**Kick-off: hand-held phone stabiliser**

We supply accessories to a large phone manufacturer. It wants a foldable three-axis gimbal stabiliser, sold beside its phones to people who film while walking. Volume is 100,000 a year. The customer reopens the contract every year, so keep the number of different parts low and bought items to standard sizes.

**Phone.** Up to 250 g and 60 to 80 mm wide; the reference phone is 161 x 78 x 7.7 mm. One person must be able to fit and free it without tools. Expect it to sit up to 10 mm off centre.

**Motion.** Pan and roll at least 270 degrees each, so that a shot can change between landscape and portrait. Each powered axis must follow at 120 degrees per second. People hold the handle upright and level, and the stabiliser must stay open in both positions.

**Carrying.** Folded, it must fit a bag pocket of 180 x 120 x 65 mm. Mass without phone: 360 g at most.

**Power.** Nine hours' use at an average of 1.25 W. It charges through USB-C, and the owner must be able to change the battery without tools.

**Functions.** A focus control without end stops under the thumb, a light for the subject, and a way to top up the phone without a cable. No wiring may show or catch.

**Mounting.** A standard 1/4-20 UNC tripod screw must fit the foot.

**Environment.** Outdoors and dry, with pocket dust and blown sand.

**Our shop.** We mould plastics and assemble by hand. Our moulds open in a straight line and may have side slides, but no unscrewing or collapsing cores. No joint may depend on an operator's feel for its setting. Metal parts and circuit boards come from subcontractors.

## Design

**What the phone asks of the axes**

I start with the imbalance. A 250 g phone clamped 10 mm off centre needs 0.25 x 9.81 x 0.010 = 0.025 N m, held for as long as the shot lasts. Speed is the easier demand. About the roll axis the phone's inertia is 0.25 x (0.161² + 0.078²) / 12 = 0.00067 kg m², so another 0.025 N m brings it to 120 degrees per second in under 0.1 s.

A small geared motor would hold this with less current. But a third of a degree of backlash moves the picture's centre by 17 mm at 3 m, and the drive has to reverse all the time. I choose direct drive: a frameless outer-rotor motor with a 26 x 5 mm stator, 12 slots and 14 poles. At 0.05 N m per ampere it gives 0.03 N m lasting and 0.05 N m at its 1 A peak. At 150 degrees per second its back-EMF is only 0.05 x 2.6 = 0.13 V, so a nearly flat cell at 3.0 V still drives (3.0 - 0.13) / 3.3 = 0.87 A through the 3.3 ohm winding, for 0.043 N m.

All three joints get the same cartridge. The stator sits on a turned aluminium base and the magnet ring on a turned aluminium bell. A hollow 6 mm stainless shaft runs in two flanged 6 x 10 x 3 mm bearings with centres 7.65 mm apart. The worst bearing load is in the pan joint with the handle level. Phone and clamp give 0.297 x 9.81 x 0.120 = 0.35 N m there, and I estimate 0.1 N m more for the arms. That makes 0.45 / 0.00765 = 59 N on each bearing, plus about 2 N from the weight itself, against a usual static rating of about 200 N for this size.

The nut clamps both inner rings and a brass spacer against the bell, so its force never crosses the balls. A 9.5 N spring parts the outer rings while their retaining compound sets. Nobody adjusts a bearing.

**Getting a 161 mm phone's stabiliser into a 180 mm pocket**

A cradle with a motor at each end of the phone would be stiff, but it needs 161 + 2 x 14 = 189 mm and can't fit the pocket. A one-sided chain does: handle, pan motor, lower arm, tilt motor, upper arm, roll motor, clamp. Open, its roll axis stands 247 mm above the foot, so the chain must fold. I put a hinge 34 mm off the pan axis and 147.2 mm up, which swings the lower arm through 126 degrees. Folded, the arm lies across the top of the handle and the upper arm hangs down its back.

The tilt and roll axes meet 1.7 mm ahead of the clamp's face, close to the phone's mass. That point lies 9 mm beyond the pan axis, so the phone partly balances the arms.

The hinge has to hold the head. With a 250 g phone it weighs on the hinge with 0.12 N m upright and 0.38 N m with the handle level. A friction hinge tightened by a screw would depend on the operator's feel, and the owner would drag its full torque through the whole fold. I use a face cam instead. Three disc springs squeezed by 0.68 mm give about 130 N on 32 degree ramps at a mean radius of 5.7 mm. With about 10 degrees of friction, 130 x 0.0057 x tan 22° = 0.30 N m holds the arm on its stop, and 130 x 0.0057 x tan 42° = 0.67 N m is needed to leave it. The pin is pressed through flats in the arm's tongue, so there is no play between pin and arm; in the fork's cheeks it keeps 0.2 mm for free turning. Pin and cam are small, hard and awkward to cut, which suits metal injection moulding in 42CrMo4.

**Holding the phone on the axis**

One moving jaw would shift the phone's centre by 10 mm between 60 and 80 mm widths and use up the whole off-centre allowance. Two sprung jaws open alike. Each rides on two 2 mm rods and travels 21.5 mm. The four springs have a rate of 0.23 N/mm. At a 78 mm phone each is squeezed by 19.5 mm, so a jaw pushes with 2 x 4.6 = 9 N. Slanted horns turn that push partly backward and wedge the phone against a rubber pad. The jaws aren't linked. If friction did nothing, the phone's weight could sink it by 2.45 / 0.92 = 2.7 mm, which the motors can carry.

**Wires through turning joints**

Twenty-two cores pass the pan joint. Slip rings for that many would need more room than the 4 mm bore, and the brief doesn't ask for endless turning. So I put stops at 310 degrees of pan, 345 of tilt and 330 of roll, and run fine stranded wire through the shafts. At the hinge the cables pass behind the pin with a loop in the fork. I estimate that it gives 40 mm where folding draws 35 mm.

**The handle**

Nine hours at 1.25 W is 11.25 Wh. One 18650 cell of 3.7 V and 3.2 Ah holds 11.8 Wh and fits a grip 37.6 mm across, with the main board in front of it and the control board in front of that. The cell lies under a cover with a hooked tongue, two latches and two pairs of magnets. The cover also hides the six screws that join the shells. The focus wheel turns in a journal split between the shells, 104 mm up. The tripod socket is nickel-plated brass, nipped between the shells.

The light is a ring of LEDs behind the roll motor, so it shines the way the phone's rear camera looks. The phone's charging coil lies behind the clamp's face plate, with 2.1 mm of plastic and rubber between it and the phone.

**Materials and tooling**

At 100,000 a year every housing is injection moulded. The pan deck, pan housing and both arms carry motors and set the axes, so they are PA6-GF30. ABS would be the easier moulding, but it is less than half as stiff. ABS serves for the shells, covers and clamp; the jaws are PC-ABS. Walls are mostly 1.5 to 1.7 mm, and most tall faces get 0.5 to 1 degree of draft. Hollow arms open to one side, so the core draws straight out and the cables can be laid in before a cover goes on. Side slides form cross holes, and tapping screws avoid moulded threads. Bases, bells and shafts are turned from bar, 300,000 of each.

**Assembly and service**

The three cartridges come first. The roll motor goes into the upper arm and the tilt motor into the lower arm; then the arms are joined, wired and covered, and the clamp is built on. The boards and the pan motor go into the front shell. The hinge joins the head to the handle, the six plugs go into the open back, and the rear shell closes it. The pan lid and the arm covers are snapped or pressed on dry, so the harness and the motor screws beneath them can be reached again; the upper arm's cover comes off only after the clamp. The roll motor's base screws lie behind the light, which is bonded.

**Check against the brief**

- Phone 250 g, 60 to 80 mm wide: met; the jaws open by 8 to 18 mm of their 21.5 mm, and at 60 mm each still pushes with 2 x 0.23 x 10.5 = 4.8 N against a weight of 2.5 N. No tools: met, a hand pulls a jaw fully open with 2 x 0.23 x 24 = 11 N.
- 10 mm off centre: met on roll, 0.025 against 0.03 N m, which leaves 0.005 N m for bearing drag and cable twist. To be tested on tilt, where the roll motor and light hang behind the axis and can add to the phone's moment. Missed as a lasting load on pan with the handle level: I estimate 0.02 N m from the arms plus 0.025 N m, which is above the lasting rating and just under the 0.05 N m peak, which a nearly flat cell can't reach. To balance the arms, the open arm must stop about 3.5 degrees sooner. That shifts phone, clamp and arms by 9.81 x (0.297 x 0.100 + 0.106 x 0.070) x sin 3.5° = 0.022 N m and leaves the folded shape alone. But a phone drawn out of the clamp while rolled by about 69 degrees then strikes the focus wheel and the pan housing. How to keep it clear has to be worked out before the stop is moved, and with it the hinge load upright, the tilt clearance and the pan load with lighter phones, which balance less.
- Travel: met, 310 degrees of pan and 330 of roll.
- 120 degrees per second: met by the motors' rating of 150. Missed on pan with the handle level and the phone off centre, where only about 0.005 N m is left to gather speed, and none on a nearly flat cell; the sooner stop must first balance the arms.
- Staying open: met at rest, 0.67 N m to break out against 0.38 N m. Missed for walking with the handle level, where jolts above about 1.7 g could fold it. The phone would then swing onto the user's hand, so a sprung catch must lock the open arm to the fork until a thumb frees it, at the cost of a few more parts. Its place beside the cable loop, its spring and the thumb's way to it have to be worked out, and walking is to be tested with it.
- Folded size: met, about 158 x 109 x 54 mm.
- Mass: met. I estimate the links at 130 + 36 + 47 + 59 + 47 = 319 g, slightly over my own aim of 310 g.
- Nine hours: met on a new cell's nominal capacity, 11.8 / 1.25 = 9.4 h. That is only 5 % in hand, so an aged or cold cell will fall short. A 3.5 Ah cell of the same size would give 3.6 x 3.5 / 1.25 = 10.1 h; the buyer has to say how old and cold a cell must still last. Charging the phone, long use of the light or a phone left off centre shortens this.
- USB-C, battery change without tools, focus, light and tripod thread: met. Cable-free charging: not shown for a phone 10 mm off centre, half the width of the 19 mm coil; whether it needs a wider one has to be worked out. Hidden wiring: missed at the hinge, where the folded arm leaves the cables in view round the pin. A flexible sleeve that moves with the cables must cover them; whether the cable loop keeps enough room has to be worked out.
- Few parts and standard sizes: met by one cartridge used three times, one bearing size, and four equal rods and springs.
- Moulds and hand assembly: met; no joint is set by feel, but threading the harness is slow work.
- Dust and sand: to be tested. Each 1 mm running gap has a lip behind it, but no seal. Grains that pass the lip's 0.3 mm clearance can jam the 0.25 mm air gap, so a felt ring and its drag have to be worked out.

Two weak spots remain. With a phone fitted, I estimate that collisions leave only about 76 degrees of tilt, because the arms are short. Going from upright to level straight ahead takes about 90, so longer arms have to be worked out, or the buyer asked whether level to the side is enough. The cable loop has only 5 mm in hand and needs a folding life test with its sleeve on.

The model that follows has neither the sooner stop nor the catch nor the sleeve yet, and all three hold up its release, as does the tilt travel.

design.py (build123d, millimetres) builds the pieces and their assembly, and ends with product, the parts list, where each made piece names the folder of its shop programs. Its other words: bodies: what moves as one, the first standing still; joins: how the copies of a body hold; joints: a tree, each at 0 in the pose drawn; after: joints that move first; holds_by: the pair that keeps a setting, or hand, or load; stops: copies that meet at the end of a range; followers: pushed along until they touch; springs: their two ends; cables: drawn only; order: each copy with the way it comes from, and how far; show: about six seconds of the product at work; stands: false if it is held, hung or bolted down; mounted: what a wall, door or bench holds; yearly: how many are made in a year; spec: the ratings, loads, sizes and flows of such a product; turn: leaves its place by turning; drives: what moves each axis; tools: tool points with their payload. Part 1 of 3:

FILE: design.py
"""Foldable three-axis phone gimbal: handle, pan motor, folding hinge, tilt motor, roll motor with fill light, spring clamp."""

import math
from functools import cache

from build123d import *


# ---------------------------------------------------------------- axes
HINGE_X, HINGE_Z = -34, 147.2           # folding hinge, from the pan axis and the foot
OPEN = 126                              # from folded to open
KNEE = 15                               # bend of the lower arm
HEAD_X, HEAD_Z = 77.4, -11.5            # middle of the tilt motor's gap, from the hinge
REACH = 84.7                            # from that gap to the roll axis
SKEW = 17                               # tilt and roll axes are 90 - SKEW apart
STANDOFF = 15.2                         # from where they meet to the roll housing's face
PAN_RANGE, TILT_RANGE, ROLL_RANGE = 310, 345, 330
PAN_STOP, TILT_STOP, ROLL_STOP = [(360 - span) / 2 - 0.4 for span in (PAN_RANGE, TILT_RANGE, ROLL_RANGE)]      # angle of each stop lug

# ---------------------------------------------------------------- common to the mouldings
R = 18.8                                # handle and all three drums
GAP = 1                                 # running gap of each motor
LIP_IN, LIP_OUT, LIP_DEEP = 15.8, 17.05, 1.3
BORE = 17.35                            # drum round a lip
WALL, FLOOR, COVER = 1.7, 1.5, 1.2
DRAFT, RIB_DRAFT = 0.6, 0.9
SEAM = 0.1                              # round an inlaid cover
SOFT_R = 0.7                            # of edges that the hand meets
PILOT_SMALL, PILOT_LARGE = 1.25, 1.6    # for 1.6 and 2 mm tapping screws
PEG_D, PEG_TIGHT, PEG_HOLE = 1.65, 1.88, 1.8      # pegs that locate a shell or are pressed into an arm
SNAP_W, SNAP_T, SNAP_BARB, SNAP_NOSE, SNAP_PLAY = 5, 1.05, 0.5, 1, 0.1      # legs that snap through a motor's floor

# ---------------------------------------------------------------- motor cartridge, z from the base's back
BASE_D, BASE_H, HUB_D, HUB_H = 23, 1.8, 18.6, 2.6
SHOULDER_D, SLEEVE_D, SLEEVE_H = 13.2, 12, 9.3
SHAFT_D, SHAFT_BORE, SHAFT_END, SHAFT_PITCH, SHAFT_THREAD_TO = 6, 4, -2.8, 0.5, 0
SHAFT_HEAD_D, SHAFT_HEAD_H, SHAFT_PRESS = 7.6, 0.7, 0.03
BEARING_D, BEARING_W, FLANGE_D, FLANGE_W, RING_D = 10, 3, 11.2, 0.6, 7.2     # MF106ZZ
BEARING_SEAT = BEARING_D + 0.02                                               # for retaining compound
BOSS_Z, NUT_Z = SLEEVE_H + FLANGE_W, -FLANGE_W - 0.15                         # outer faces of the bearings; the rear flange stands clear
SPACER_BORE, SPACER_L = SHAFT_D + 0.1, BOSS_Z - NUT_Z - 2 * BEARING_W
PRELOAD_WIRE, PRELOAD_D, PRELOAD_COILS, PRELOAD_FREE = 0.7, 9.8, 2, 10.5      # 9.5 N between the outer rings
EDGE, LEAD_IN, SHAFT_TIP, SHAFT_EASE = 0.3, 0.25, 0.35, 0.2
STATOR_D, STACK_Z, STACK_H, COIL_END, YOKE_R, TOOTH_W, SLOTS, POLES = 26, 3.9, 5, 1, 7.3, 2.2, 12, 14
AIR_GAP, MAGNET_T, FLUX_T, SHIELD_T, ENCODER_T = 0.25, 1.2, 0.8, 0.4, 0.7
FLUX_BORE = STATOR_D + 2 * (AIR_GAP + MAGNET_T)
BELL_D, RIM_D = FLUX_BORE - 0.04, FLUX_BORE + FLUX_T
BELL_Z, BELL_SEAT, BELL_RIM, MOTOR_H, LAND_D = 10.2, 11.1, 11.9, 12.7, 19
SCREW_R, SCREW_D, SCREW_PITCH, SCREW_HOLE = 7.6, 1.6, 0.35, 2
REGISTER, REGISTER_PLAY = 0.5, 0.15     # recess that centres a base or a bell
DOWEL_D, DOWEL_L, DOWEL_Y = 1, 4, 10.1  # clocks the Hall board to the base, and the base to its floor
CLOCK_D, CLOCK_X = 2, -SCREW_R          # hole in the bell for the peg of its floor
HALL_OD, HALL_ID, HALL_T, HALL_R = 31, 18.9, 0.6, 13.55
PAN_MOTOR_Z, TILT_MOTOR_Z, ROLL_MOTOR_Z = 122, 3, 11.2

# ---------------------------------------------------------------- handle; its panel faces +y
HANDLE_H, COLLAR_Z, FOOT_R = 124, 117.3, 13.5
GROOVES, GROOVE_PITCH, GROOVE_DEEP = 4, 1.3, 0.35
FRONT_Y, FRONT_R, FRONT_FOOT_R, FRONT_END = 15.5, 27.7, 10, 110.3
BACK_Y, BACK_R, BACK_FOOT_R, BACK_END = 17.2, 22.2, 15.5, 66.5
POD_BASE = (10.5, 15.2, 45.7, 117.5)    # y, half width, from z, to z
POD_TOP = (20, 9.6, 67.6, 109.2)
POD_Y, POD_R = 19.1, 25
WINDOW_W, WINDOW_Z0, WINDOW_Z1, WINDOW_PROUD = 21, 66.4, 109, 0.5
BADGE_W, BADGE_Z0, BADGE_Z1, BADGE_DEEP = 8, 16, 50, 0.25
STICK_Z, STICK_D, STICK_Y0, STICK_Y1, STICK_NECK, STICK_TILT = 91, 13, 21.1, 23.5, 4.8, 7
KEY_X, KEY_Z, KEY_D, KEY_Y, KEY_SEAT = 4.5, 77, 6.4, 20, 16.2
KEY_PLAY, KEY_TRAVEL = 0.3, 0.25        # before a key meets its switch, and of the switch
WINDOW_PIP = (0, KEY_SEAT - 0.3, KEY_Z + 3.3)
DISPLAY_Z, MIC_Z = 102.3, 70            # microphone port
SIDE_KEY_Z, SIDE_KEY_H, SIDE_KEY_W, SIDE_KEY_X = 79, 5.4, 4.2, 21.2
SIDE_KEY_BACK = 15.75
WHEEL_Z, WHEEL_R, WHEEL_X0, WHEEL_X1, WHEEL_X2, WHEEL_X3, WHEEL_RIBS = 104, 13.8, 19.4, 21.7, 29.8, 32, 90
WHEEL_SEAT, JOURNAL_D, NECK_D, NECK_X, NECK_W = 12.3, 6, 4, 14.4, 1.5
USB_Z, USB_W, USB_H, USB_MOUTH = 98.5, 8.94, 3.26, -17.2                      # USB Type-C receptacle shell
USB_PLUG_W, USB_PLUG_H, USB_PLUG_GAP = 12.35, 6.5, 0.4                        # largest USB Type-C plug, fully home
POCKET_W, POCKET_H, POCKET_Z, POCKET_DEEP = 7, 5.8, 83.3, 4
DOOR_Y, DOOR_TOP, DOOR_SHOULDER, DOOR_HALF, DOOR_R = -9.6, 72.2, 67.3, 16.4, 4
GRIP_W, GRIP_TOP, GRIP_SHOULDER, GRIP_T, DOOR_T = 28.8, 70, 66.4, 0.8, 1
EYE_W, EYE_H, EYE_SLOT_W = 12.6, 9.1, 8.2
NAIL_Z0, NAIL_Z1 = 25, 45
CELL_D, CELL_L, CELL_Y, CELL_Z = 18.4, 65, -6, 12.6                           # 18650 cell
BAY_R, BAY_Z0, BAY_Z1, BAY_WALL = 9.45, 9.5, 81.2, 1
TROUGH_END = [(6, DOOR_SHOULDER - 1.7), (-12, DOOR_SHOULDER - 0.6)]           # leans for the mould's shut-off
RAIL_X, RAIL_Z, RAIL_Y0, RAIL_Y1 = 4.2, CELL_Z - 0.7, -13.3, -9.3             # ramps that lift the cell over the lower contact's end
TONGUE_W, TONGUE_TOP, LATCH_X, LATCH_Z, LATCH_TIP = 8, 73.7, 13.1, 29, -6     # the cover's hook and its two latches
SHELL_SCREWS = [(x, z) for x in (-12.7, 12.7) for z in (20, 61)]
FOOT_SCREWS = [(x, 6.4) for x in (-9.2, 9.2)]
CLAW_X, CLAW_Y, CLAW_Z = 10.9, -1.55, 116.45                                  # hold the rear shell's top to the pan deck
MAGNET_X, MAGNET_Z, MAGNET_D, MAGNET_H = 11.9, 40, 3, 1
SOCKET_AF, SOCKET_NECK, SOCKET_H, SOCKET_D, SOCKET_PITCH = 12, 8, 7.6, 6.35, 1.27       # 1/4-20 UNC
SOCKET_SUNK, SOCKET_GRIP, SOCKET_RIBS = 0.2, 0.04, (3.9, 6.2)
MAIN_Y, MAIN_T, MAIN_SHIFT = 4.6, 0.8, 2.1
MAIN_SCREWS = [(-12.8, 88), (11.2, 90), (-8, 13), (8, 13), (-10.6, 50)]
PANEL_Y, PANEL_T, PANEL_SCREWS = 11, 1.2, [(0, 62), (0, 111.8)]
SHELL_PEGS = [(-14.4, 114.2), (14.4, 114.2)]
STICK_PIVOT, SWITCH_H = 13.6, 3.8
DECK_X, DECK_Y, DECK_Z = 9, 5, 114.3                                          # deck screws
CONTACT_T, CONTACT_W, CONTACT_LEG, CONTACT_PITCH, CONTACT_RISE, CONTACT_R = 0.25, 6, 2, 3.6, 1.4, 1
CONTACT_TAB, CONTACT_SLOT = CONTACT_W - CONTACT_PITCH, (2.8, 0.7)
CONTACT_PATH = [(3.6, 9), (8.1, -44), (3.4, 0)]                               # straight length, then bend
SOCKETS = {"tilt": (-6.2, 104.5), "roll": (5, 104.5), "pan": (-3.4, 92.5)}    # JST SH
CLAMP_SOCKET, LIGHT_SOCKET, PANEL_SOCKET = (-0.6, 104.5), (2.4, 92.5), (-11.8, 104.5)
PANEL_WIRES, PLUG_H, MAIN_TOP = (3.5, 72.6), 6.3, 111
CABLE_D, PAIR_D, LEAD_D, LEAD_HOLE = 1.1, 0.7, 0.5, 0.7
WIRE_R, LEADS = 12.45, (150, 120, 90)                                         # where harness and stator pins meet a Hall board
ENCODER_X, SWITCH_X = 8.6, 9.6

# ---------------------------------------------------------------- pan housing and hinge
PAN_Z0, PAN_Z1 = HANDLE_H + GAP, 141.4
LUG_R, LUG_HALF, LUG_ANGLE, LUG_BLEND, HEEL_R, THROAT_R = 10.3, 14, 55, 15, 11.5, 4
FORK_HALF, TONGUE_HALF = 8.7, 8.5
LID_R, LID_TAIL = 16.9, -29.3
CAP_R, CAP_LENGTH, CAP_SEAT, CAP_H = 8.5, 12, 13.1, 2.4
LID_SNAP_Y, LID_CATCH = 15.8, 135.4
CAM_FLOOR, SCREW_FLOOR, CHEEK_POCKET_R, CAP_PIP = 10, 11, 7.3, (0, CAP_LENGTH + 4, -0.3)
PIN_D, PIN_AF, PIN_HEAD_H, PIN_THREAD, PIN_PITCH, PIN_TAP = 6, 4.5, 0.95, 2.5, 0.45, 6.2
CAM_R, CAM_T, CAM_PEG, CAM_PEG_D, CAM_PLAY = 6.6, 1.15, 11, 3.6, 0.08
LOBE_H, LOBE_R0, LOBE_CREST, LOBE_RAMP, CAM_BIAS = 0.45, 4.9, 2, 7, 2.2       # the last three are angles
WASHER_T, DISC_T, DISC_D, DISC_BORE, DISC_FITTED = 0.8, 0.35, 12.5, 6.2, 1.72
THRUST_D, PIN_PLAY, PIN_PRESS = 11, 0.2, 0.04

# ---------------------------------------------------------------- lower arm
ARM_TOP, ARM_BOTTOM, ARM_HALF, ARM_BLEND = 7, PAN_Z1 - HINGE_Z, 11.7, 8
HEAD_H, BEVEL_H, BEVEL_W = 13.7, 3.3, 1.7
ARM_RIM, ARM_WALL, INLAY_TAIL, INLAY_END, TONGUE_ROOM = 2.7, 3.5, 6.3, 0.4, 4.4
ARM_PEGS = [(-30, 4.6), (-43, -4.6), (-56, 4.6)]
ARM_SNAP_Y, ARM_CATCH = 14.7, 3.6
TAB_R, TAB_H = 21.2, 4.6                                                      # tilt stop

# ---------------------------------------------------------------- upper arm and light
DRUM_L, BEAM_HALF, BEAM_FRONT, BEAM_STRAIGHT, ROOT_R, FLARE_R = 13.8, 11, 4.9, 28, 7, 4
BEAM_ROWS = [  # x, half width, crease, top, lean of the section, corner of its crown, fullness
    (-43, 11, 14.5, 18, 11, 6.1, 0.95), (-37, 11, 13.3, 16.8, 6, 6.2, 0.95), (-30, 11, 12.6, 16.2, 1, 6.5, 0.95),
    (-24, 11.2, 12.5, 16.3, 0, 7.3, 0.95), (-19, 12.1, 12.6, 16.7, 0, 8.9, 1), (-14.5, 13.8, 12.8, 17.2, 0, 11.4, 1.15),
    (-10.5, 15.9, 13, 17.5, 0, 14, 1.35), (-7, 17.45, 13.1, 17.6, 0, 15.9, 1.5), (-3.5, 18.47, 13.1, 17.6, 0, 17.1, 1.6),
    (0, R, 13.1, 17.6, 0, 17.5, 1.6)]
BEAM_UNDER, BEAM_BEND_R = 2.4, 60
CHANNEL_HALF, INLAY_HALF, NOTCH_HALF, NOTCH_R, NOTCH_Z = 8.9, 9.8, 2.6, 11, 14.6
LIGHT_R, DISC_R, LIGHT_Z, DISC_Z = 15, 10.5, 16.1, 18.4
LED_Z, LED_T, LED_OD, LED_ID = ROLL_MOTOR_Z + FLOOR, 0.6, 28, 18.8
LED_POST_R, LED_POSTS, LED_WIRES = 11.5, (30, 150, 270), (-12.8, 1.3)
BEAM_PEGS, BEAM_PEG_L = [(-39, 4.2, 9.7), (-26, -4.2, 8.8), (-55, -4.2, 10)], 3.8

# ---------------------------------------------------------------- clamp; z points back along the roll axis
CLAMP_HALF, CLAMP_END, CLAMP_WAIST, CLAMP_FRONT, CLAMP_BACK, CLAMP_CROWN = 21.4, 20.9, 21.65, -13.5, -1.3, 89
CLAMP_WALL, PLATE_HALF, PLATE_T, PLATE_BOSS = 2, 19.5, 1.4, -10.5
PLATE_SCREWS = [(x, y) for y in (16.8, -16.8) for x in (5.7, -5.7)]
ROD_D, ROD_Z, ROD_UPPER, ROD_LOWER = 2, -6.2, 16.7, 11.5
PLATE_PIP = (0, 17, ROD_Z - ROD_D / 2)
ROD_L, ROD_GRIP, ROD_HEAD_D, ROD_HEAD_H = 46.5, 6, 4, 1
JAW_OUT, JAW_TRAVEL, JAW_H, JAW_FLOOR = 17, 21.5, 10.5, 5
HOOK_ROOT, HOOK_TIP, HOOK_END, HOOK_DROP = -19, -23.05, -26.2, -0.4
LOCK_W, LOCK_NOSE, LOCK_TIP = 6.7, 5.2, -20.3                                 # tab for the handle's pocket
FLUTE_L, FLUTE_W, FLUTE_Z, FLUTE_DEEP = 21, 4.6, -7.4, 0.5                    # in the upper jaw's top
SCALLOP_R, SCALLOP_Z = 19.6, -16.4
SPRING_WIRE, SPRING_D, SPRING_COILS, SPRING_FREE = 0.35, 3, 34, 40
SPRING_L = ROD_L - ROD_GRIP - ROD_HEAD_H - JAW_OUT - CLAMP_WALL
PAD_W, PAD_L, PAD_T, PAD_R, PAD_SUNK = 35, 39, 1, 3, 0.3
JAW_PAD_X, JAW_PAD_W, JAW_PAD_L, JAW_PAD_T = 17.1, 3.6, 5.8, 0.8
JAW_PAD_END, JAW_PAD_LIP = -25.6, 1.5                                         # it wraps the horn's tip for a phone in a case
IMU_Z, IMU_T, IMU_SCREWS = -7.6, 0.8, [(-4.6, 11.2), (4.6, -11.2)]
PHONE_L, PHONE_W, PHONE_T, PHONE_R = 160.8, 78.1, 7.65, 12.5
PHONE_Z = CLAMP_FRONT + PAD_SUNK - PAD_T
LENSES = [(46.5, 24.5), (64.5, 24.5), (55.5, 7.3)]

ADD, CUT, KEEP = Mode.ADD, Mode.SUBTRACT, Mode.INTERSECT


def sin(degrees):
    return math.sin(math.radians(degrees))


def cos(degrees):
    return math.cos(math.radians(degrees))


def tan(degrees):
    return math.tan(math.radians(degrees))


def point(frame, *xyz):
    return (frame * Pos(*xyz)).position


def way(frame, *xyz):
    return point(frame, *xyz) - frame.position


# ---------------------------------------------------------------- frames of the links, with the phone level and upright
RISE = OPEN - 90 - KNEE
YAW = math.degrees(math.asin(sin(SKEW) / cos(RISE)))
LEAN = math.degrees(math.asin(sin(RISE) / cos(SKEW)))
HINGE = Pos(HINGE_X, 0, HINGE_Z)                                              # in the pan housing
HEAD = Pos(HEAD_X, 0, HEAD_Z) * Rot(0, KNEE, 0)                               # in the lower arm
DRUM = Pos(0, 0, -STANDOFF) * Rot(0, SKEW, 0) * Pos(-REACH, 0, 0)             # in the upper arm, x along the tilt axis
TILT_AXIS = DRUM * Rot(0, 90, 0)                                              # the same with z along it
PAN = Rot(0, 0, YAW)
ARM = PAN * HINGE * Rot(0, -OPEN, 0)
CLAMP = Pos(point(ARM * HEAD, 0, 0, -REACH) - Vector(0, STANDOFF, 0)) * Rot(90, 0, 0)
ROLL = CLAMP * Rot(0, 0, LEAN)
TILT_FOLDED = -way(ROLL * DRUM, 0, 0, 1).get_angle(way(ARM * HEAD, 1, 0, 0))
HOOK_ANGLE = math.degrees(math.atan2(JAW_FLOOR - HOOK_DROP, HOOK_ROOT - HOOK_TIP))
CAM_LIFT = LOBE_H * CAM_BIAS / LOBE_RAMP


# ---------------------------------------------------------------- sketches and features
def outline(*corners):
    """A face through corners: (x, y), (x, y, radius) where it is rounded, or (x, y, "arc") for a point that an arc passes."""
    edges, spots = [], [Vector(c[0], c[1]) for c in corners]
    for k, corner in enumerate(corners):
        after = (k + 1) % len(corners)
        if corner[2:] == ("arc",):
            edges.append(Edge.make_three_point_arc(spots[k - 1], spots[k], spots[after]))
        elif corners[after][2:] != ("arc",):
            edges.append(Edge.make_line(spots[k], spots[after]))
    face = Face(Wire(edges))
    for corner, spot in zip(corners, spots):
        if corner[2:] not in ((), ("arc",)):
            face = face.fillet_2d(corner[2], [face.vertices().sort_by_distance(spot)[0]])
    return face if face.normal_at().Z > 0 else -face


def oblong(x0, x1, y0, y1, radius=None):
    rounding = (radius,) if radius else ()
    return outline(*[(x, y, *rounding) for x, y in ((x0, y0), (x1, y0), (x1, y1), (x0, y1))])


def stadium(half, y0, y1):
    a, b = y0 + half, y1 - half
    return outline((half, a), (half, b), (0, y1, "arc"), (-half, b), (-half, a), (0, y0, "arc"))


def disc(d):
    return Face(Wire.make_circle(d / 2))


def sector(r0, r1, middle, angle):
    at = lambda r, share: (r * cos(middle + share * angle), r * sin(middle + share * angle))
    return outline(at(r0, -0.5), at(r1, -0.5), (*at(r1, 0), "arc"), at(r1, 0.5), at(r0, 0.5), (*at(r0, 0), "arc"))


def keyhole(r, half, blend, end):
    """A circle that blends into a strip toward -x."""
    x, y = -math.sqrt((r + blend) ** 2 - (half + blend) ** 2), half + blend
    slope = math.degrees(math.atan2(y, -x))
    middle = (x + blend * cos(45 + slope / 2), y - blend * sin(45 + slope / 2))
    side = [(end, half), (x, half), (*middle, "arc"), (-r * cos(slope), r * sin(slope))]
    return outline(*side, (r, 0, "arc"), *[(c[0], -c[1], *c[2:]) for c in reversed(side)])


def flatted(d, across_flats):
    x, y = math.sqrt(d ** 2 - across_flats ** 2) / 2, across_flats / 2
    return outline((x, -y), (d / 2, 0, "arc"), (x, y), (-x, y), (-d / 2, 0, "arc"), (-x, -y))


def hexagon(across_flats):
    return outline(*[(across_flats / 2 / cos(30) * sin(a), across_flats / 2 / cos(30) * cos(a)) for a in range(0, 360, 60)])


def up(z, x=0, y=0):
    return Pos(x, y, z)


def down(z, x=0, y=0):
    return Pos(x, y, z) * Rot(180, 0, 0)


def rearward(y, x=0, z=0):
    """A sketch plane at y that faces -y, with its x along x and its y along z."""
    return Pos(x, y, z) * Rot(90, 0, 0)


def forward(y, x=0, z=0):
    """The same facing +y."""
    return rearward(y, x, z) * Rot(0, 180, 0)


def sideways(x, y=0, z=0):
    """A sketch plane at x that faces +x, with its x along y and its y along z."""
    return Pos(x, y, z) * Plane.YZ.location


def pad(sketch, place, depth, draft=0, mode=ADD):
    """Extrudes a sketch from its place; it narrows by the draft."""
    return extrude(place * sketch, depth, dir=way(place, 0, 0, 1), taper=draft, mode=mode)


def pocket(sketch, place, depth, draft=0):
    return pad(sketch, place, depth, draft, CUT)


def keyhole_pad(r, half, blend, end, place, depth, draft, mode=ADD):
    less = depth * tan(draft)
    return loft([place * keyhole(r, half, blend, end), place * up(depth) * keyhole(r - less, half - less, blend + less, end)], ruled=True, mode=mode)


def across(sketch, half, mode=ADD, place=Pos()):
    """Extrudes a side view, drawn in x and z, to both sides."""
    return pad(sketch, place * rearward(half), 2 * half, mode=mode)


def turned(corners, place=Pos(), mode=ADD):
    """Revolves an outline of radii and heights about the z of its place."""
    return revolve(place * rearward(0) * outline(*corners), Axis(place.position, way(place, 0, 0, 1)), mode=mode)


def post(d, place, depth, draft=DRAFT, mode=ADD):
    return turned([(0, 0), (d / 2, 0), (d / 2 - depth * tan(draft), depth), (0, depth)], place, mode)


def hole(d, place, depth, draft=0):
    return post(d, place, depth, draft, CUT)


def three(place, radius=SCREW_R):
    return [place * Rot(0, 0, angle) * Pos(radius, 0, 0) for angle in (0, 120, 240)]


def arc_lug(r0, r1, middle, angle, place, height):
    """A drafted stop that stands on a ring."""
    less = height * tan(RIB_DRAFT)
    loft([place * sector(r0, r1, middle, angle), place * up(height) * sector(r0 + less, r1 - less, middle, angle - 2 * math.degrees(less / r0))], ruled=True)


def motor_seat(place, pilot_d, centre_d, flare=0):
    """Register, centre hole and three screw holes for a base or a bell whose face lies at place; z points into the floor."""
    hole(pilot_d + REGISTER_PLAY, place * down(0), REGISTER + 0.2, -max(8, flare))
    for spot, d in ((place, centre_d), *[(spot, SCREW_HOLE) for spot in three(place)]):
        hole(d, spot * down(FLOOR), FLOOR, -flare)


def base_seat(place):
    """It passes the rear bearing's flange, and takes the base's dowel."""
    motor_seat(place, BASE_D, FLANGE_D + 0.6)
    hole(DOWEL_D + 0.3, place * up(0, 0, -DOWEL_Y), FLOOR)


def bell_seat(place, flare=0):
    """A tapered peg finds the bell's fourth hole while the shaft is held by its nut."""
    motor_seat(place, LAND_D, SHAFT_HEAD_D + 0.6, flare)
    post(CLOCK_D - 0.1, place * down(0, CLOCK_X), 1.2, SKEW + 1)


def snap_leg(place, catch):
    """It stands along the z of its place, with its outer face on y = 0; its barb hooks under a ledge at z = catch."""
    face = catch + SNAP_PLAY / 2
    loft([place * up(z) * oblong(-half, half, -thick, 0) for z, half, thick in ((-0.3, SNAP_W / 2, SNAP_T + 0.1), (face + SNAP_NOSE, SNAP_W / 2 - 0.1, SNAP_T))],
         ruled=True)
    pad(outline((-0.2, face), (SNAP_BARB, face), (SNAP_BARB, face + 0.15), (0, face + SNAP_NOSE), (-0.2, face + SNAP_NOSE)), place * sideways(0.3 - SNAP_W / 2),
        SNAP_W - 0.6)


def snap_window(place):
    """For that leg; place is at the ledge."""
    half = SNAP_W / 2 + 0.2
    pocket(oblong(-half, half, -SNAP_T - SNAP_BARB - 0.1, SNAP_PLAY), place * up(-1), 2.5)
    pocket(oblong(-half, half, 0, SNAP_BARB + 0.25), place, 1.5)


# ================================================================ outer forms that the mouldings are cut from
@cache
def grip_form(inset=0.0):
    """The handle's round body, flattened in front and under the battery cover."""
    with BuildPart() as form:
        r, top = R - inset, HANDLE_H + 2 * inset
        turned([(0, inset), (r, inset, FOOT_R - inset), (r, top), (0, top)], Rot(0, 0, 90))
        r, low = FRONT_R - inset, inset - 0.5
        turned([(0, low), (r, low, FRONT_FOOT_R - inset), (r, FRONT_END, 22), (r + 12, FRONT_END + 24.5), (0, FRONT_END + 24.5)],
               Pos(0, FRONT_Y - FRONT_R, 0) * Rot(0, 0, -90), KEEP)
        r, low = BACK_R - inset, inset - 1
        turned([(0, low), (r, low, BACK_FOOT_R - inset), (r, BACK_END, 22), (r + 6, BACK_END + 13), (r + 6, top + 1), (0, top + 1)],
               Pos(0, BACK_R - BACK_Y, 0) * Rot(0, 0, 90), KEEP)
    return form.part


def crown(inset):
    """The cylinder that rounds the face of the control pod."""
    return Solid.make_cylinder(POD_R - inset, HANDLE_H, Plane((0, POD_Y - POD_R, 0), x_dir=(0, -1, 0), z_dir=(0, 0, 1)))


@cache
def handle_form(inset=0.0):
    """The handle with its control pod and the wheel's boss."""
    with BuildPart() as form:
        loft([rearward(y - inset / 2) * stadium(half - inset, z0 + 1.4 * inset, z1 - inset) for y, half, z0, z1 in (POD_BASE, POD_TOP)], ruled=True)
        add(crown(1.2 * inset), mode=KEEP)
        add(grip_form(inset))
        face = WHEEL_X0 - 0.15 - inset
        turned([(0, 10), (12 - inset, 10), (12.2 - inset, 13.6 - inset / 4), (10 - inset, face - 0.25), (0, face)], sideways(0, 0, WHEEL_Z) * Rot(0, 0, 45))
    return form.part


def arch(half, top, shoulder, corner, bottom=-3):
    """Outline of the battery cover or its pad: straight sides under a shallow arch."""
    return outline((half, bottom), (half, shoulder, corner), (0, top, "arc"), (-half, shoulder, corner), (-half, bottom))


def eye_outline(more):
    return oblong(-EYE_W / 2 - more, EYE_W / 2 + more, -8, EYE_H + more, 2.6 + more)


@cache
def door_zone(more=0.0, y=DOOR_Y):
    """What the battery cover takes of the handle; it is notched round the strap eye."""
    with BuildPart() as zone:
        pad(arch(DOOR_HALF + more, DOOR_TOP + more - 0.4, DOOR_SHOULDER + more - 0.3, DOOR_R + more), rearward(y), 12, -3)
        pocket(eye_outline(-more + 0.3), rearward(y), 12, 3)
    return zone.part


def lug_line(offset, z):
    """The point at height z on a line parallel to the lug's axis."""
    return HINGE_X + offset / sin(LUG_ANGLE) + (HINGE_Z - z) / tan(LUG_ANGLE), z


def lug_profile():
    rim = lambda angle: (HINGE_X + LUG_R * cos(angle), HINGE_Z + LUG_R * sin(angle))
    return outline((R + 2, PAN_Z0), (R + 2, PAN_Z1), (*lug_line(LUG_R, PAN_Z1), THROAT_R), rim(90 - LUG_ANGLE), (*rim(180 - LUG_ANGLE), "arc"),
                   rim(270 - LUG_ANGLE), (*lug_line(-LUG_R, PAN_Z0), HEEL_R))


def cheek(side, y):
    """A plane on a cheek of the fork that faces outward, with its y running down the lug."""
    return HINGE * (forward(y) if side > 0 else rearward(-y)) * Rot(0, 0, 180 - side * (90 - LUG_ANGLE))


def oval(r):
    return stadium(r, -r, CAP_LENGTH + r)


def arm_level(x, head_z, arm_z):
    """Height, in the head's frame, of a face that runs along the arm at arm_z and over the head at head_z."""
    return min(head_z, (arm_z - HEAD_Z + x * sin(KNEE)) / cos(KNEE))


def arm_band(z0, z1, head_z0, head_z1):
    """Side view, in the head's frame, of a layer of the lower arm."""
    knee = lambda head_z, arm_z: ((head_z * cos(KNEE) - arm_z + HEAD_Z) / sin(KNEE), head_z, 19 - ARM_TOP + arm_z)
    return outline((-95, arm_level(-95, head_z0, z0)), knee(head_z0, z0), (R + 1, head_z0), (R + 1, head_z1), knee(head_z1, z1),
                   (-95, arm_level(-95, head_z1, z1)))


def shoulder_x(offset, z):
    """Where the arm's shoulder, which lies along the lug when folded, stands at height z."""
    return (offset - z * cos(LUG_ANGLE)) / sin(LUG_ANGLE)


@cache
def lower_arm_form():
    neck = -math.sqrt((R + ARM_BLEND) ** 2 - (ARM_HALF + ARM_BLEND) ** 2) - 0.1
    lean = (HEAD_H - BEVEL_H - GAP / 2) * tan(DRAFT)
    with BuildPart() as form:
        plan = lambda less: keyhole(R - less, ARM_HALF - less, ARM_BLEND + less, neck)
        loft([HEAD * up(GAP / 2) * plan(lean), HEAD * up(HEAD_H - BEVEL_H) * plan(0), HEAD * up(HEAD_H) * plan(BEVEL_W)], ruled=True)
        sections = []
        for x, share, dip in ((neck, 1, 0), (-19.5, 1, 0.08), (-21.2, 1, 0.08), (-23, 1, 0), (-76, 0.2, 0)):
            low, top = arm_level(x, GAP / 2, ARM_BOTTOM), arm_level(x, HEAD_H, ARM_TOP) - dip
            half = [(ARM_HALF - lean, low), (ARM_HALF, top - share * BEVEL_H), (ARM_HALF - share * BEVEL_W, top)]
            sections.append(HEAD * sideways(x) * outline(*half, *[(-y, z) for y, z in reversed(half)]))
        loft(sections, ruled=True)
        # shoulder, and the tongue that turns in the fork
        clear = LUG_R + 0.2
        across(outline((-9, 9), (shoulder_x(clear, 9), 9), (shoulder_x(clear, ARM_BOTTOM - 0.3), ARM_BOTTOM - 0.3, THROAT_R), (24, ARM_BOTTOM - 0.3),
                       (24, -9), (-9, -9)), R, CUT)
        middle, r = (ARM_TOP + ARM_BOTTOM) / 2, (ARM_TOP - ARM_BOTTOM) / 2
        across(outline((0, ARM_BOTTOM), (22, ARM_BOTTOM), (22, ARM_TOP), (0, ARM_TOP), (-r, middle, "arc")), TONGUE_HALF)
    return form.part


def beam_section(place, half, crease, top, corner, fullness, front):
    """Across the upper arm: flat drafted sides under a conic crown."""
    foot = half - (crease - front) * tan(RIB_DRAFT)
    edges = [Edge.make_line((-foot, front), (foot, front)), Edge.make_line((foot, front), (half, crease)),
             Edge.make_bezier((half, crease), (corner, top), (0, top), weights=[1, fullness, 1]),
             Edge.make_bezier((0, top), (-corner, top), (-half, crease), weights=[1, fullness, 1]), Edge.make_line((-half, crease), (-foot, front))]
    return place * Face(Wire(edges))


def beam_place(x, top, lean):
    return Pos(x, 0, top) * Rot(0, lean, 0) * sideways(0)


def beam_sections():
    r, half = R - 0.03, BEAM_HALF - 0.03
    angle = math.degrees(math.asin(half / r))
    first = [beam_section(DRUM * sideways(t), half, r * cos(angle), r, r * tan(angle / 2), cos(angle / 2), -4) for t in (BEAM_STRAIGHT - 5, BEAM_STRAIGHT)]
    return first + [beam_section(beam_place(x, top, lean), half, crease - top, 0, corner, fullness, -22)
                    for x, half, crease, top, lean, corner, fullness in BEAM_ROWS]


def beam_front(deep=0.0):
    """Side view of all that lies in front of the upper arm, and so much deeper."""
    xz = lambda t, offset: (point(DRUM, t, 0, offset).X, point(DRUM, t, 0, offset).Z)
    root, z = xz(DRUM_L - deep, BEAM_FRONT + deep), BEAM_UNDER + deep
    foot = xz(DRUM_L - deep, -R - 6)
    return outline((foot[0], -25), foot, (*root, ROOT_R + deep), (root[0] + (root[1] - z) / tan(SKEW), z, BEAM_BEND_R - deep), (0, z), (0, -25))


@cache
def upper_arm_form():
    """The tilt drum, whose back runs on as the arm, and the roll housing."""
    with BuildPart() as beam:
        loft(beam_sections())
        x, half, crease, top, lean, corner, fullness = BEAM_ROWS[-1]
        foot = (half - (crease - top + 22) * tan(RIB_DRAFT), top - 22)
        side = Wire([Edge.make_line((0, top - 22), foot), Edge.make_line(foot, (half, crease)),
                     Edge.make_bezier((half, crease), (corner, top), (0, top), weights=[1, fullness, 1]), Edge.make_line((0, top), (0, top - 22))])
        revolve(sideways(0) * Face(side), Axis((0, 0, 0), (0, 0, -1)), 180)
    with BuildPart() as drum:
        turned([(0, GAP / 2), (R, GAP / 2), (R, BEAM_STRAIGHT), (0, BEAM_STRAIGHT)], TILT_AXIS)
        for side in (1, -1):
            flank = outline((DRUM_L, side * 22), (DRUM_L, side * BEAM_HALF, FLARE_R), (40, side * BEAM_HALF), (40, side * 22))
            pocket(flank, DRUM * up(R * cos(36) + 6) * Rot(-side * RIB_DRAFT, 0, 0) * Pos(0, side * 0.12, -45), 45)
    with BuildPart() as front:
        across(beam_front(), 25)
        hole(2 * R + 0.2, up(0), 6)
        pad(oblong(-2, 25, -25, 25), down(0), 12)
    with BuildPart() as form:
        add(beam.part)
        add(drum.part)
        add(front.part, mode=CUT)
    return form.part


def clamp_plan():
    return outline((CLAMP_END, -CLAMP_HALF), (CLAMP_WAIST, 0, "arc"), (CLAMP_END, CLAMP_HALF), (-CLAMP_END, CLAMP_HALF),
                   (-CLAMP_WAIST, 0, "arc"), (-CLAMP_END, -CLAMP_HALF))


CROWN_AXIS = Pos(0, 0, CLAMP_BACK - CLAMP_CROWN) * Rot(-90, 0, 0) * Rot(0, 0, 90)


@cache
def clamp_form():
    with BuildPart() as form:
        pad(clamp_plan(), up(CLAMP_FRONT), 14, DRAFT)
        post(2 * CLAMP_CROWN, CROWN_AXIS * up(-30), 60, 0, KEEP)
        fillet(form.edges().filter_by(lambda edge: abs((edge @ 0.5).X) > CLAMP_END + 0.3 and (edge @ 0.5).Z > ROD_Z), SOFT_R)
        turned([(0, -5), (R + 1.4, -5), (R - 0.4, -GAP), (0, -GAP)], Rot(0, 0, 90))
    return form.part


def jaw_rear_view(inset=0.0, low=HOOK_DROP - 1):
    half, top = CLAMP_END - inset, JAW_H - inset
    return outline((half + 0.05, low), (half, 0), (half - 3.5 + inset / 4, top - 2.9 + inset / 4, "arc"), (10.5, top), (-10.5, top),
                   (-half + 3.5 - inset / 4, top - 2.9 + inset / 4, "arc"), (-half, 0), (-half - 0.05, low))


@cache
def jaw_form():
    """A jaw stands on y = 0; its two horns hook over the phone's edge."""
    with BuildPart() as form:
        profile = [(0, 0), (0, JAW_H + 0.2), (-4.3, JAW_H - 0.05), (-12, JAW_H - 0.7, "arc"), (-21.5, 7.5),
                   (HOOK_END + 0.9, 4.6, 1.5), (HOOK_END, HOOK_DROP, 0.6),
                   (HOOK_TIP, HOOK_DROP), (HOOK_ROOT, JAW_FLOOR), (CLAMP_FRONT - 0.2, JAW_FLOOR), (CLAMP_FRONT, 0)]
        pad(outline(*profile), Pos(25, 0, 0) * Rot(0, -90, 0), 50)
        pad(jaw_rear_view(), up(-30), 32, mode=KEEP)
        turned([(0, -3), (CLAMP_CROWN + 0.1, -3), (CLAMP_CROWN, 0), (CLAMP_CROWN - 0.8, 5.5, "arc"), (CLAMP_CROWN - 3.4, JAW_H + 0.8), (0, JAW_H + 0.8)],
               CROWN_AXIS, KEEP)
        turned([(0, -3), (SCALLOP_R - 0.15, -3), (SCALLOP_R + 0.15, 12), (0, 12)], forward(0, 0, SCALLOP_Z - SCALLOP_R) * Rot(0, 0, -90), CUT)
        crest = form.edges().filter_by(GeomType.BSPLINE).filter_by(lambda edge: (edge @ 0.5).Y > JAW_FLOOR)
        fillet(crest.filter_by(lambda edge: (edge @ 0.5).Z > ROD_Z or (edge @ 0.5).Z < CLAMP_FRONT - 2), SOFT_R)
    return form.part


# ================================================================ motor cartridge, the same in all three joints
@cache
def make_motor_base():
    with BuildPart() as part:
        bore, edge = BEARING_SEAT / 2, EDGE
        turned([(bore + LEAD_IN, 0), (BASE_D / 2 - edge, 0), (BASE_D / 2, edge), (BASE_D / 2, BASE_H), (HUB_D / 2, BASE_H), (HUB_D / 2, HUB_H),
                (SHOULDER_D / 2, HUB_H), (SHOULDER_D / 2, STACK_Z), (SLEEVE_D / 2, STACK_Z), (SLEEVE_D / 2, SLEEVE_H - edge), (SLEEVE_D / 2 - edge, SLEEVE_H),
                (bore + LEAD_IN, SLEEVE_H), (bore, SLEEVE_H - LEAD_IN), (bore, LEAD_IN)])
        with PolarLocations(SCREW_R, 3):
            Hole(SCREW_D / 2)
        with Locations((0, DOWEL_Y)):
            Hole(DOWEL_D / 2)
    return part.part


@cache
def make_rotor_bell():
    with BuildPart() as part:
        bore, seat, edge = SHAFT_D / 2, BELL_D / 2, EDGE
        turned([(bore, BOSS_Z), (RING_D / 2, BOSS_Z), (RING_D / 2 + edge, BELL_Z), (seat - edge, BELL_Z), (seat, BELL_Z + edge), (seat, BELL_SEAT),
                (RIM_D / 2, BELL_SEAT), (RIM_D / 2, BELL_RIM), (LAND_D / 2, BELL_RIM), (LAND_D / 2, MOTOR_H - edge),
                (LAND_D / 2 - edge, MOTOR_H), (bore + edge, MOTOR_H), (bore, MOTOR_H - edge)])
        with PolarLocations(SCREW_R, 3):
            Hole(SCREW_D / 2)
        with Locations((CLOCK_X, 0)):
            Hole(CLOCK_D / 2)
    return part.part


@cache
def make_motor_shaft():
    """Hollow for the harness; M6 x 0.5 at its tail, pressed into the bell under its head."""
    with BuildPart() as part:
        r, tight, bore, top = SHAFT_D / 2, (SHAFT_D + SHAFT_PRESS) / 2, SHAFT_BORE / 2, MOTOR_H + SHAFT_HEAD_H
        turned([(bore, SHAFT_END + SHAFT_EASE), (bore + SHAFT_EASE, SHAFT_END), (r - SHAFT_TIP, SHAFT_END), (r, SHAFT_END + SHAFT_TIP), (r, BOSS_Z),
                (tight, BOSS_Z + 0.1), (tight, MOTOR_H),
                (SHAFT_HEAD_D / 2, MOTOR_H), (SHAFT_HEAD_D / 2, top), (bore + EDGE, top), (bore, top - EDGE)])
    return part.part


@cache
def make_stator():
    """Bought: a wound stack of 12 teeth. Its three terminal pins clock it to the Hall board, and are soldered from that board's back."""
    with BuildPart() as part:
        shoe = STATOR_D / 2 - 0.8
        with BuildSketch(Plane.XY.offset(STACK_Z)):
            Circle(YOKE_R)
            with PolarLocations((YOKE_R + shoe) / 2, SLOTS):
                Rectangle(shoe - YOKE_R + 0.8, TOOTH_W)
            add([sector(shoe, STATOR_D / 2, k * 360 / SLOTS, 24) for k in range(SLOTS)])
            Circle(SLEEVE_D / 2 + 0.02, mode=CUT)
        extrude(amount=STACK_H)
        for k in range(SLOTS):
            loft([Rot(0, 0, k * 360 / SLOTS) * sideways(r, 0, STACK_Z) * oblong(-half, half, -COIL_END, STACK_H + COIL_END, 0.9)
                  for r, half in ((YOKE_R + 0.2, 1.9), (shoe - 0.5, 3))], ruled=True)
        for angle in LEADS:
            post(LEAD_D, Rot(0, 0, angle) * down(STACK_Z, WIRE_R), STACK_Z - BASE_H + 0.7, 0)
    return part.part


@cache
def make_magnet_ring():
    """Bought with the stator: 14 magnets in a steel flux ring, whose lip screens them from the Hall sensors."""
    with BuildPart() as part:
        low, r = STACK_Z - SHIELD_T, FLUX_BORE / 2
        turned([(r - MAGNET_T, low), (r + FLUX_T, low), (r + FLUX_T, BELL_SEAT), (r, BELL_SEAT), (r, STACK_Z), (r - MAGNET_T, STACK_Z)])
        with BuildSketch(Plane.XY.offset(STACK_Z)):
            add([sector(r - MAGNET_T, r + 0.1, (k + 0.5) * 360 / POLES, 22) for k in range(POLES)])
        extrude(amount=STACK_H + 0.4)
    return part.part


@cache
def make_encoder_magnet():
    """One pole pair a turn, so the two Hall signals give the joint's angle at switch-on."""
    return ring(FLUX_BORE - 2 * MAGNET_T, FLUX_BORE + 2 * FLUX_T, ENCODER_T)


@cache
def make_bearing_outer_ring():
    """MF106ZZ with its shields, flange on z = 0."""
    with BuildPart() as part:
        r, shield, middle = RING_D / 2 + 0.05, 4.4, BEARING_W / 2
        turned([(r, 0.15), (shield, 0.15), (shield, 0), (FLANGE_D / 2, 0), (FLANGE_D / 2, FLANGE_W), (BEARING_D / 2, FLANGE_W), (BEARING_D / 2, BEARING_W - 0.15),
                (BEARING_D / 2 - 0.15, BEARING_W), (shield, BEARING_W), (shield, BEARING_W - 0.15), (r, BEARING_W - 0.15), (r, middle + 0.35),
                (r + 0.25, middle, "arc"), (r, middle - 0.35)])
    return part.part


@cache
def make_bearing_inner_ring():
    with BuildPart() as part:
        r, middle = RING_D / 2, BEARING_W / 2
        turned([(SHAFT_D / 2, 0), (r, 0), (r, middle - 0.32), (r + 0.28, middle, "arc"), (r, middle + 0.32), (r, BEARING_W), (SHAFT_D / 2, BEARING_W)])
    return part.part


def ring(bore, outside, thickness):
    with BuildPart() as part:
        with BuildSketch():
            Circle(outside / 2)
            Circle(bore / 2, mode=CUT)
        extrude(amount=thickness)
    return part.part


def nut(d, across_flats, height):
    with BuildPart() as part:
        pad(hexagon(across_flats), up(0), height)
        r, edge = across_flats / 2, 0.2 * height
        turned([(d / 2, 0), (r, 0), (r * 1.16, edge), (r * 1.16, height - edge), (r, height), (d / 2, height)], mode=KEEP)
    return part.part


def screw(d, length, head_d, head_h, tip_d, tip_l):
    with BuildPart() as part:
        turned([(0, -length), (tip_d / 2, -length), (d / 2, tip_l - length), (d / 2, 0), (head_d / 2, 0), (head_d / 2, 0.45 * head_h),
                (0.33 * head_d, head_h), (0, head_h)])
        with BuildSketch(Plane.XY.offset(head_h)):
            Rectangle(head_d / 2, d / 4)
            Rectangle(d / 4, head_d / 2)
        extrude(amount=-0.6 * head_h, mode=CUT)
    return part.part


@cache
def make_bearing_spacer():
    """The nut clamps both inner rings and this tube to the bell, so none of its force passes the balls."""
    return ring(SPACER_BORE, RING_D, SPACER_L)


@cache
def make_preload_spring():
    """It parts the outer rings while their retaining compound sets."""
    return ring(PRELOAD_D - 2 * PRELOAD_WIRE, PRELOAD_D, SPACER_L)


@cache
def make_dowel():
    with BuildPart() as part:
        post(DOWEL_D, up(0), DOWEL_L, 0)
        chamfer(part.edges().filter_by(GeomType.CIRCLE), 0.1)
    return part.part


@cache
def make_shaft_nut():
    return nut(SHAFT_D, 8, 1.8)


@cache
def make_motor_screw():
    return screw(SCREW_D, 4, 3.2, 1.3, 1.2, 0.2)


@cache
def make_board_screw():
    return screw(1.6, 5, 3, 1.33, 0.3, 1.3)


@cache
def make_shell_screw():
    return screw(2, 6, 3.8, 1.66, 0.4, 1.6)


@cache
def make_hall_board():
    """It lies with its parts toward the floor; the notch takes the base's dowel."""
    with BuildPart() as part:
        add(ring(HALL_ID, HALL_OD, HALL_T))
        pocket(stadium(DOWEL_D / 2 + 0.1, -DOWEL_Y - DOWEL_D / 2 - 0.2, 0), up(0), HALL_T)
        for angle in LEADS:
            hole(LEAD_HOLE, Rot(0, 0, -angle) * up(0, WIRE_R), HALL_T)
    return part.part


# ================================================================ handle
def seam_profile(more):
    """Side view, in y and z, of what the rear shell takes of the handle."""
    return outline((0, -2), (0, COLLAR_Z + more, 2 + more), (-22, COLLAR_Z + more + 0.3), (-22, -2))


def side_key_outline(more):
    return oblong(-SIDE_KEY_W / 2 - more, SIDE_KEY_W / 2 + more, -SIDE_KEY_H / 2 - more, SIDE_KEY_H / 2 + more, 0.8 + more)


def seam_openings():
    """Half of each lies in either shell: wheel journal, side key and tripod socket."""
    hole(JOURNAL_D + 0.25, sideways(16.5, 0, WHEEL_Z), 5)
    pocket(side_key_outline(0.2), sideways(16, 0, SIDE_KEY_Z), 5)
    hole(SOCKET_NECK + 0.1, up(-1), 3.2)


def socket_ribs(place, x0):
    """Ribs from x0 to each foot screw, and a web under its boss."""
    for x, z in FOOT_SCREWS:
        for height in SOCKET_RIBS:
            pad(oblong((x0 - abs(x)) / 2, (abs(x) - x0) / 2, -0.5, 0.5), place(0, math.copysign(abs(x) + x0, x) / 2, height), 17, -0.5)
        pad(oblong(-1.1, 1.1, -z, 0), place(0, x, z), 17, -DRAFT)


def socket_nest():
    """The foot screws draw both halves tight on the socket's hexagon, whose shoulder lies on the floor."""
    pocket(hexagon(SOCKET_AF - SOCKET_GRIP), up(WALL) * Rot(0, 0, 30), SOCKET_H - WALL + 0.1)

@cache
def make_front_shell():
    with BuildPart() as room:
        add(handle_form(WALL))
        turned([(0, 0), (22, 0), (22, COLLAR_Z - 6), (16, COLLAR_Z), (0, COLLAR_Z)], Rot(0, 0, -90), KEEP)
    with BuildPart() as inner:
        for x, z in SHELL_SCREWS:
            post(4.4, forward(0, x, z), 17, -RIB_DRAFT)
            pad(oblong(-2.8, 2.8, -0.55, 0.55), forward(0.5, x + math.copysign(3.5, x), z), 12, -DRAFT)
        for x, z in MAIN_SCREWS:
            post(3.6, forward(MAIN_Y + MAIN_T, x, z), 14, -RIB_DRAFT)
        for x, z in PANEL_SCREWS:
            post(3.6, forward(PANEL_Y, x, z), 8, -RIB_DRAFT)
        for side in (1, -1):
            post(4.2, forward(DECK_Y, side * DECK_X, DECK_Z), 14, -RIB_DRAFT)
            pad(oblong(-0.55, 0.55, -4.8, 0), forward(MAIN_Y + MAIN_T, side * DECK_X, DECK_Z), 14, -DRAFT)  # braces the boss and backs the main board
        for x, z in SHELL_PEGS:
            pad(oblong(-3, 3, -1.9, 1.9, 1.8), forward(0, x + math.copysign(1.1, x), z), 12, -RIB_DRAFT)
        for z in (30, 40):
            pad(oblong(-19, 19, -0.55, 0.55), forward(9.5, 0, z), 8, -DRAFT)
        for x, z in FOOT_SCREWS:
            post(4.4, forward(0, x, z), 17, -RIB_DRAFT)
        socket_ribs(forward, 0)
        add(handle_form(WALL / 2), mode=KEEP)
    with BuildPart() as seat:
        pad(stadium(WINDOW_W / 2 + SEAM, WINDOW_Z0 - SEAM, WINDOW_Z1 + SEAM), rearward(22), 8)
        add(crown(COVER - WINDOW_PROUD), mode=CUT)
    with BuildPart() as badge:
        pad(stadium(BADGE_W / 2, BADGE_Z0, BADGE_Z1), rearward(17), 3)
        post(2 * (FRONT_R - BADGE_DEEP), up(0, 0, FRONT_Y - FRONT_R) * Rot(0, 0, -90), 60, 0, CUT)
    with BuildPart() as part:
        add(handle_form())
        add(room.part, mode=CUT)
        pocket(seam_profile(0), sideways(-25), 50)
        add(inner.part)
        # collar: seat of the pan deck, four grooves and the mark for folding
        ledge = PAN_MOTOR_Z - FLOOR
        turned([(0, COLLAR_Z - 1), (15.95, COLLAR_Z - 1), (16, ledge), (LIP_OUT + 0.08, ledge), (LIP_OUT + 0.12, HANDLE_H - 0.3),
                (LIP_OUT + 0.4, HANDLE_H + 0.05), (0, HANDLE_H + 0.05)],
               Rot(0, 0, -90), CUT)
        for k in range(GROOVES):
            z = HANDLE_H - 1.1 - k * GROOVE_PITCH
            turned([(R + 0.1, z - 0.45), (R - GROOVE_DEEP, z - 0.12), (R - GROOVE_DEEP, z + 0.12), (R + 0.1, z + 0.45)], Rot(0, 0, 90), CUT)
        pad(stadium(0.8, -1.2, 1.2), rearward(-R + 0.8, 0, HANDLE_H - 1.75), 1.15, 12)
        # window, badge recess and USB-C mouth
        add(seat.part, mode=CUT)
        pocket(stadium(WINDOW_W / 2 - 1.2, WINDOW_Z0 + 1.2, WINDOW_Z1 - 1.2), rearward(22), 8.5)
        add(badge.part, mode=CUT)
        pocket(stadium(USB_H / 2 + 0.2, -USB_W / 2 - 0.2, USB_W / 2 + 0.2), sideways(-20, MAIN_Y + MAIN_T + USB_H / 2, USB_Z), 7)
        plug = oblong(-USB_PLUG_H / 2, USB_PLUG_H / 2, -USB_PLUG_W / 2, USB_PLUG_W / 2, 2.5)
        pocket(plug, sideways(USB_MOUTH - USB_PLUG_GAP - 3, MAIN_Y + MAIN_T + USB_H / 2, USB_Z), 3)  # flat for the plug's body
        seam_openings()
        socket_nest()
        for x, z in SHELL_SCREWS + FOOT_SCREWS:
            hole(PILOT_LARGE, forward(0, x, z), 8, DRAFT)
        for x, z in MAIN_SCREWS:
            hole(PILOT_SMALL, forward(MAIN_Y + MAIN_T, x, z), 4.8, DRAFT)
        for x, z in PANEL_SCREWS:
            hole(PILOT_SMALL, forward(PANEL_Y, x, z), 4.35, DRAFT)
        for side in (1, -1):
            hole(PILOT_LARGE, forward(DECK_Y, side * DECK_X, DECK_Z), 5, DRAFT)
        for x, z in SHELL_PEGS:
            hole(PEG_HOLE, forward(0, x, z), 3.4)
    return part.part


def bay_outline(r, back):
    """Across the cell's trough."""
    return outline((r + 0.01 * (CELL_Y - back), back), (r, CELL_Y), (0, CELL_Y + r, "arc"), (-r, CELL_Y), (-r - 0.01 * (CELL_Y - back), back))


@cache
def make_rear_shell():
    with BuildPart() as room:
        add(handle_form(WALL))
        add(door_zone(FLOOR, DOOR_Y + FLOOR), mode=CUT)
    with BuildPart() as trough:
        pad(bay_outline(BAY_R + BAY_WALL, DOOR_Y + 0.5), up(0), DOOR_SHOULDER)
        pad(outline((-12, BAY_Z0 - 1.55), (6, BAY_Z0 - 1.35), *TROUGH_END), sideways(-15), 30, mode=KEEP)
    with BuildPart() as bay:
        pad(bay_outline(BAY_R, -22), up(0), DOOR_SHOULDER + 1)
        pad(outline((-23, BAY_Z0 - 0.1), (6, BAY_Z0 + 0.2), (6, 80), (-23, 80)), sideways(-15), 30, mode=KEEP)
    with BuildPart() as mouth:
        pad(oblong(-BAY_R - 0.2, BAY_R + 0.2, DOOR_SHOULDER - 0.3, CELL_Z + CELL_L + 1), rearward(0), 20, DRAFT)
        add(handle_form(WALL), mode=KEEP)
    with BuildPart() as inner:
        for x, z in SHELL_SCREWS:
            post(6.1, rearward(0, x, z), -DOOR_Y - 0.5, -RIB_DRAFT)
            pad(oblong(-2.6, 2.6, -2.2, 2.2), rearward(0, x + math.copysign(3.4, x), z), -DOOR_Y - 0.5, -RIB_DRAFT)
        for side in (1, -1):
            post(MAGNET_D + 2, rearward(DOOR_Y + MAGNET_H + 1.3, side * MAGNET_X, MAGNET_Z), 1.8, 0)
        for x, z in SHELL_PEGS:
            pad(oblong(-2.6, 2.6, -1.4, 1.4, 1.3), rearward(0, x + math.copysign(1.2, x), z), 12, -RIB_DRAFT)
        pad(oblong(-POCKET_W / 2 - 1.2, POCKET_W / 2 + 1.2, -POCKET_H / 2 - 1.2, POCKET_H / 2 + 1.2, 1.2),
            rearward(POCKET_DEEP + 1.2 - R, 0, POCKET_Z), 6, -RIB_DRAFT)
        pad(oblong(-3.4, 3.4, 0.1, 1.1), rearward(-5, 0, BAY_Z1), 14, -DRAFT)  # stops the upper contact before it takes a set
        pad(oblong(-0.62, 0.62, -4.6, 4.6), rearward(0, NECK_X + NECK_W / 2, WHEEL_Z), 12, -DRAFT)  # with the boss's face it takes a knock on the wheel
        for x, z in FOOT_SCREWS:
            post(6.1, rearward(0, x, z), -DOOR_Y - 0.5, -RIB_DRAFT)
        socket_ribs(rearward, EYE_SLOT_W / 2 + 0.3)
        for side in (1, -1):
            pad(oblong(-1.15, 1.15, -1.15, 0), rearward(CLAW_Y + 2.3, side * CLAW_X, CLAW_Z), 18, -DRAFT)
            pad(outline((0, -0.3), (0, 0.75), (0.4, 0.75), (2, 0), (2, -0.3)), sideways(side * CLAW_X - 1, CLAW_Y, CLAW_Z), 2)
        add(door_zone(FLOOR / 3, DOOR_Y + FLOOR / 3), mode=CUT)
        add(handle_form(WALL / 2), mode=KEEP)
    with BuildPart() as part:
        add(handle_form())
        pad(seam_profile(-0.15), sideways(-25), 50, mode=KEEP)
        add(door_zone(), mode=CUT)
        add(room.part, mode=CUT)
        add(trough.part)
        add(inner.part)
        add(bay.part, mode=CUT)
        add(mouth.part, mode=CUT)
        for side in (1, -1):
            rail = lambda y, half, top: rearward(y, side * RAIL_X) * oblong(-half, half, BAY_Z0 - 0.7, top)
            loft([rail(CELL_Y + BAY_R - 0.6, 0.62, RAIL_Z + 0.13), rail(RAIL_Y1, 0.5, RAIL_Z), rail(RAIL_Y0, 0.46, BAY_Z0 - 0.1)], ruled=True)
            pocket(oblong(-1, 1, -SNAP_W / 2 - 0.8, SNAP_W / 2 + 0.8), forward(DOOR_Y, side * (LATCH_X + SNAP_PLAY - 1), LATCH_Z), FLOOR + 0.2)
        pocket(oblong(-CONTACT_W / 2 - 0.4, CONTACT_W / 2 + 0.4, BAY_Z0 + 0.7, CELL_Z + 0.8), rearward(5), 4)
        seam_openings()
        socket_nest()
        hole(NECK_D + 0.3, sideways(NECK_X - 1, 0, WHEEL_Z), NECK_W + 1.5)
        # pocket for the jaw's tab, strap eye and nail recesses
        pocket(oblong(-POCKET_W / 2, POCKET_W / 2, -POCKET_H / 2, POCKET_H / 2, 0.5), forward(-R - 0.2, 0, POCKET_Z), POCKET_DEEP + 0.2, 1)
        pocket(oblong(-EYE_SLOT_W / 2, EYE_SLOT_W / 2, 5.6, 7.3, 0.3), forward(-18), 9, 0.5)
        pocket(oblong(-3, 3, 2.6, 4.3, 0.7), forward(-18), 11, 0.5)
        pocket(oblong(-EYE_SLOT_W / 2, EYE_SLOT_W / 2, 0.8, 4.4), forward(-18), 6.4, 0.5)
        for side in (1, -1):
            pocket(stadium(2, NAIL_Z0, NAIL_Z1), forward(DOOR_Y - 1, side * 18.05), 2.4)
            hole(MAGNET_D + 0.15, forward(DOOR_Y, side * MAGNET_X, MAGNET_Z), MAGNET_H)
        for x, z in SHELL_SCREWS + FOOT_SCREWS:
            hole(4.3, forward(DOOR_Y, x, z), -DOOR_Y - FLOOR, DRAFT)
            hole(2.4, rearward(0, x, z), FLOOR + 1)
        for x, z in FOOT_SCREWS:
            hole(4.8, forward(0, x, z), 5, -RIB_DRAFT)  # the trough passes the front shell's bosses
        for x, z in SHELL_PEGS:
            turned([(0, 0), (PEG_D / 2, 0), (PEG_D / 2, 2.4), (0.6, 2.8), (0, 2.8)], forward(0, x, z))
    return part.part


@cache
def grip_zone():
    with BuildPart() as zone:
        pad(arch(GRIP_W / 2, GRIP_TOP, GRIP_SHOULDER, 2.5), rearward(DOOR_Y - 1.9), 10)
        pocket(eye_outline(1.7), rearward(DOOR_Y), 13)
        add(grip_form(GRIP_T), mode=CUT)
    return zone.part
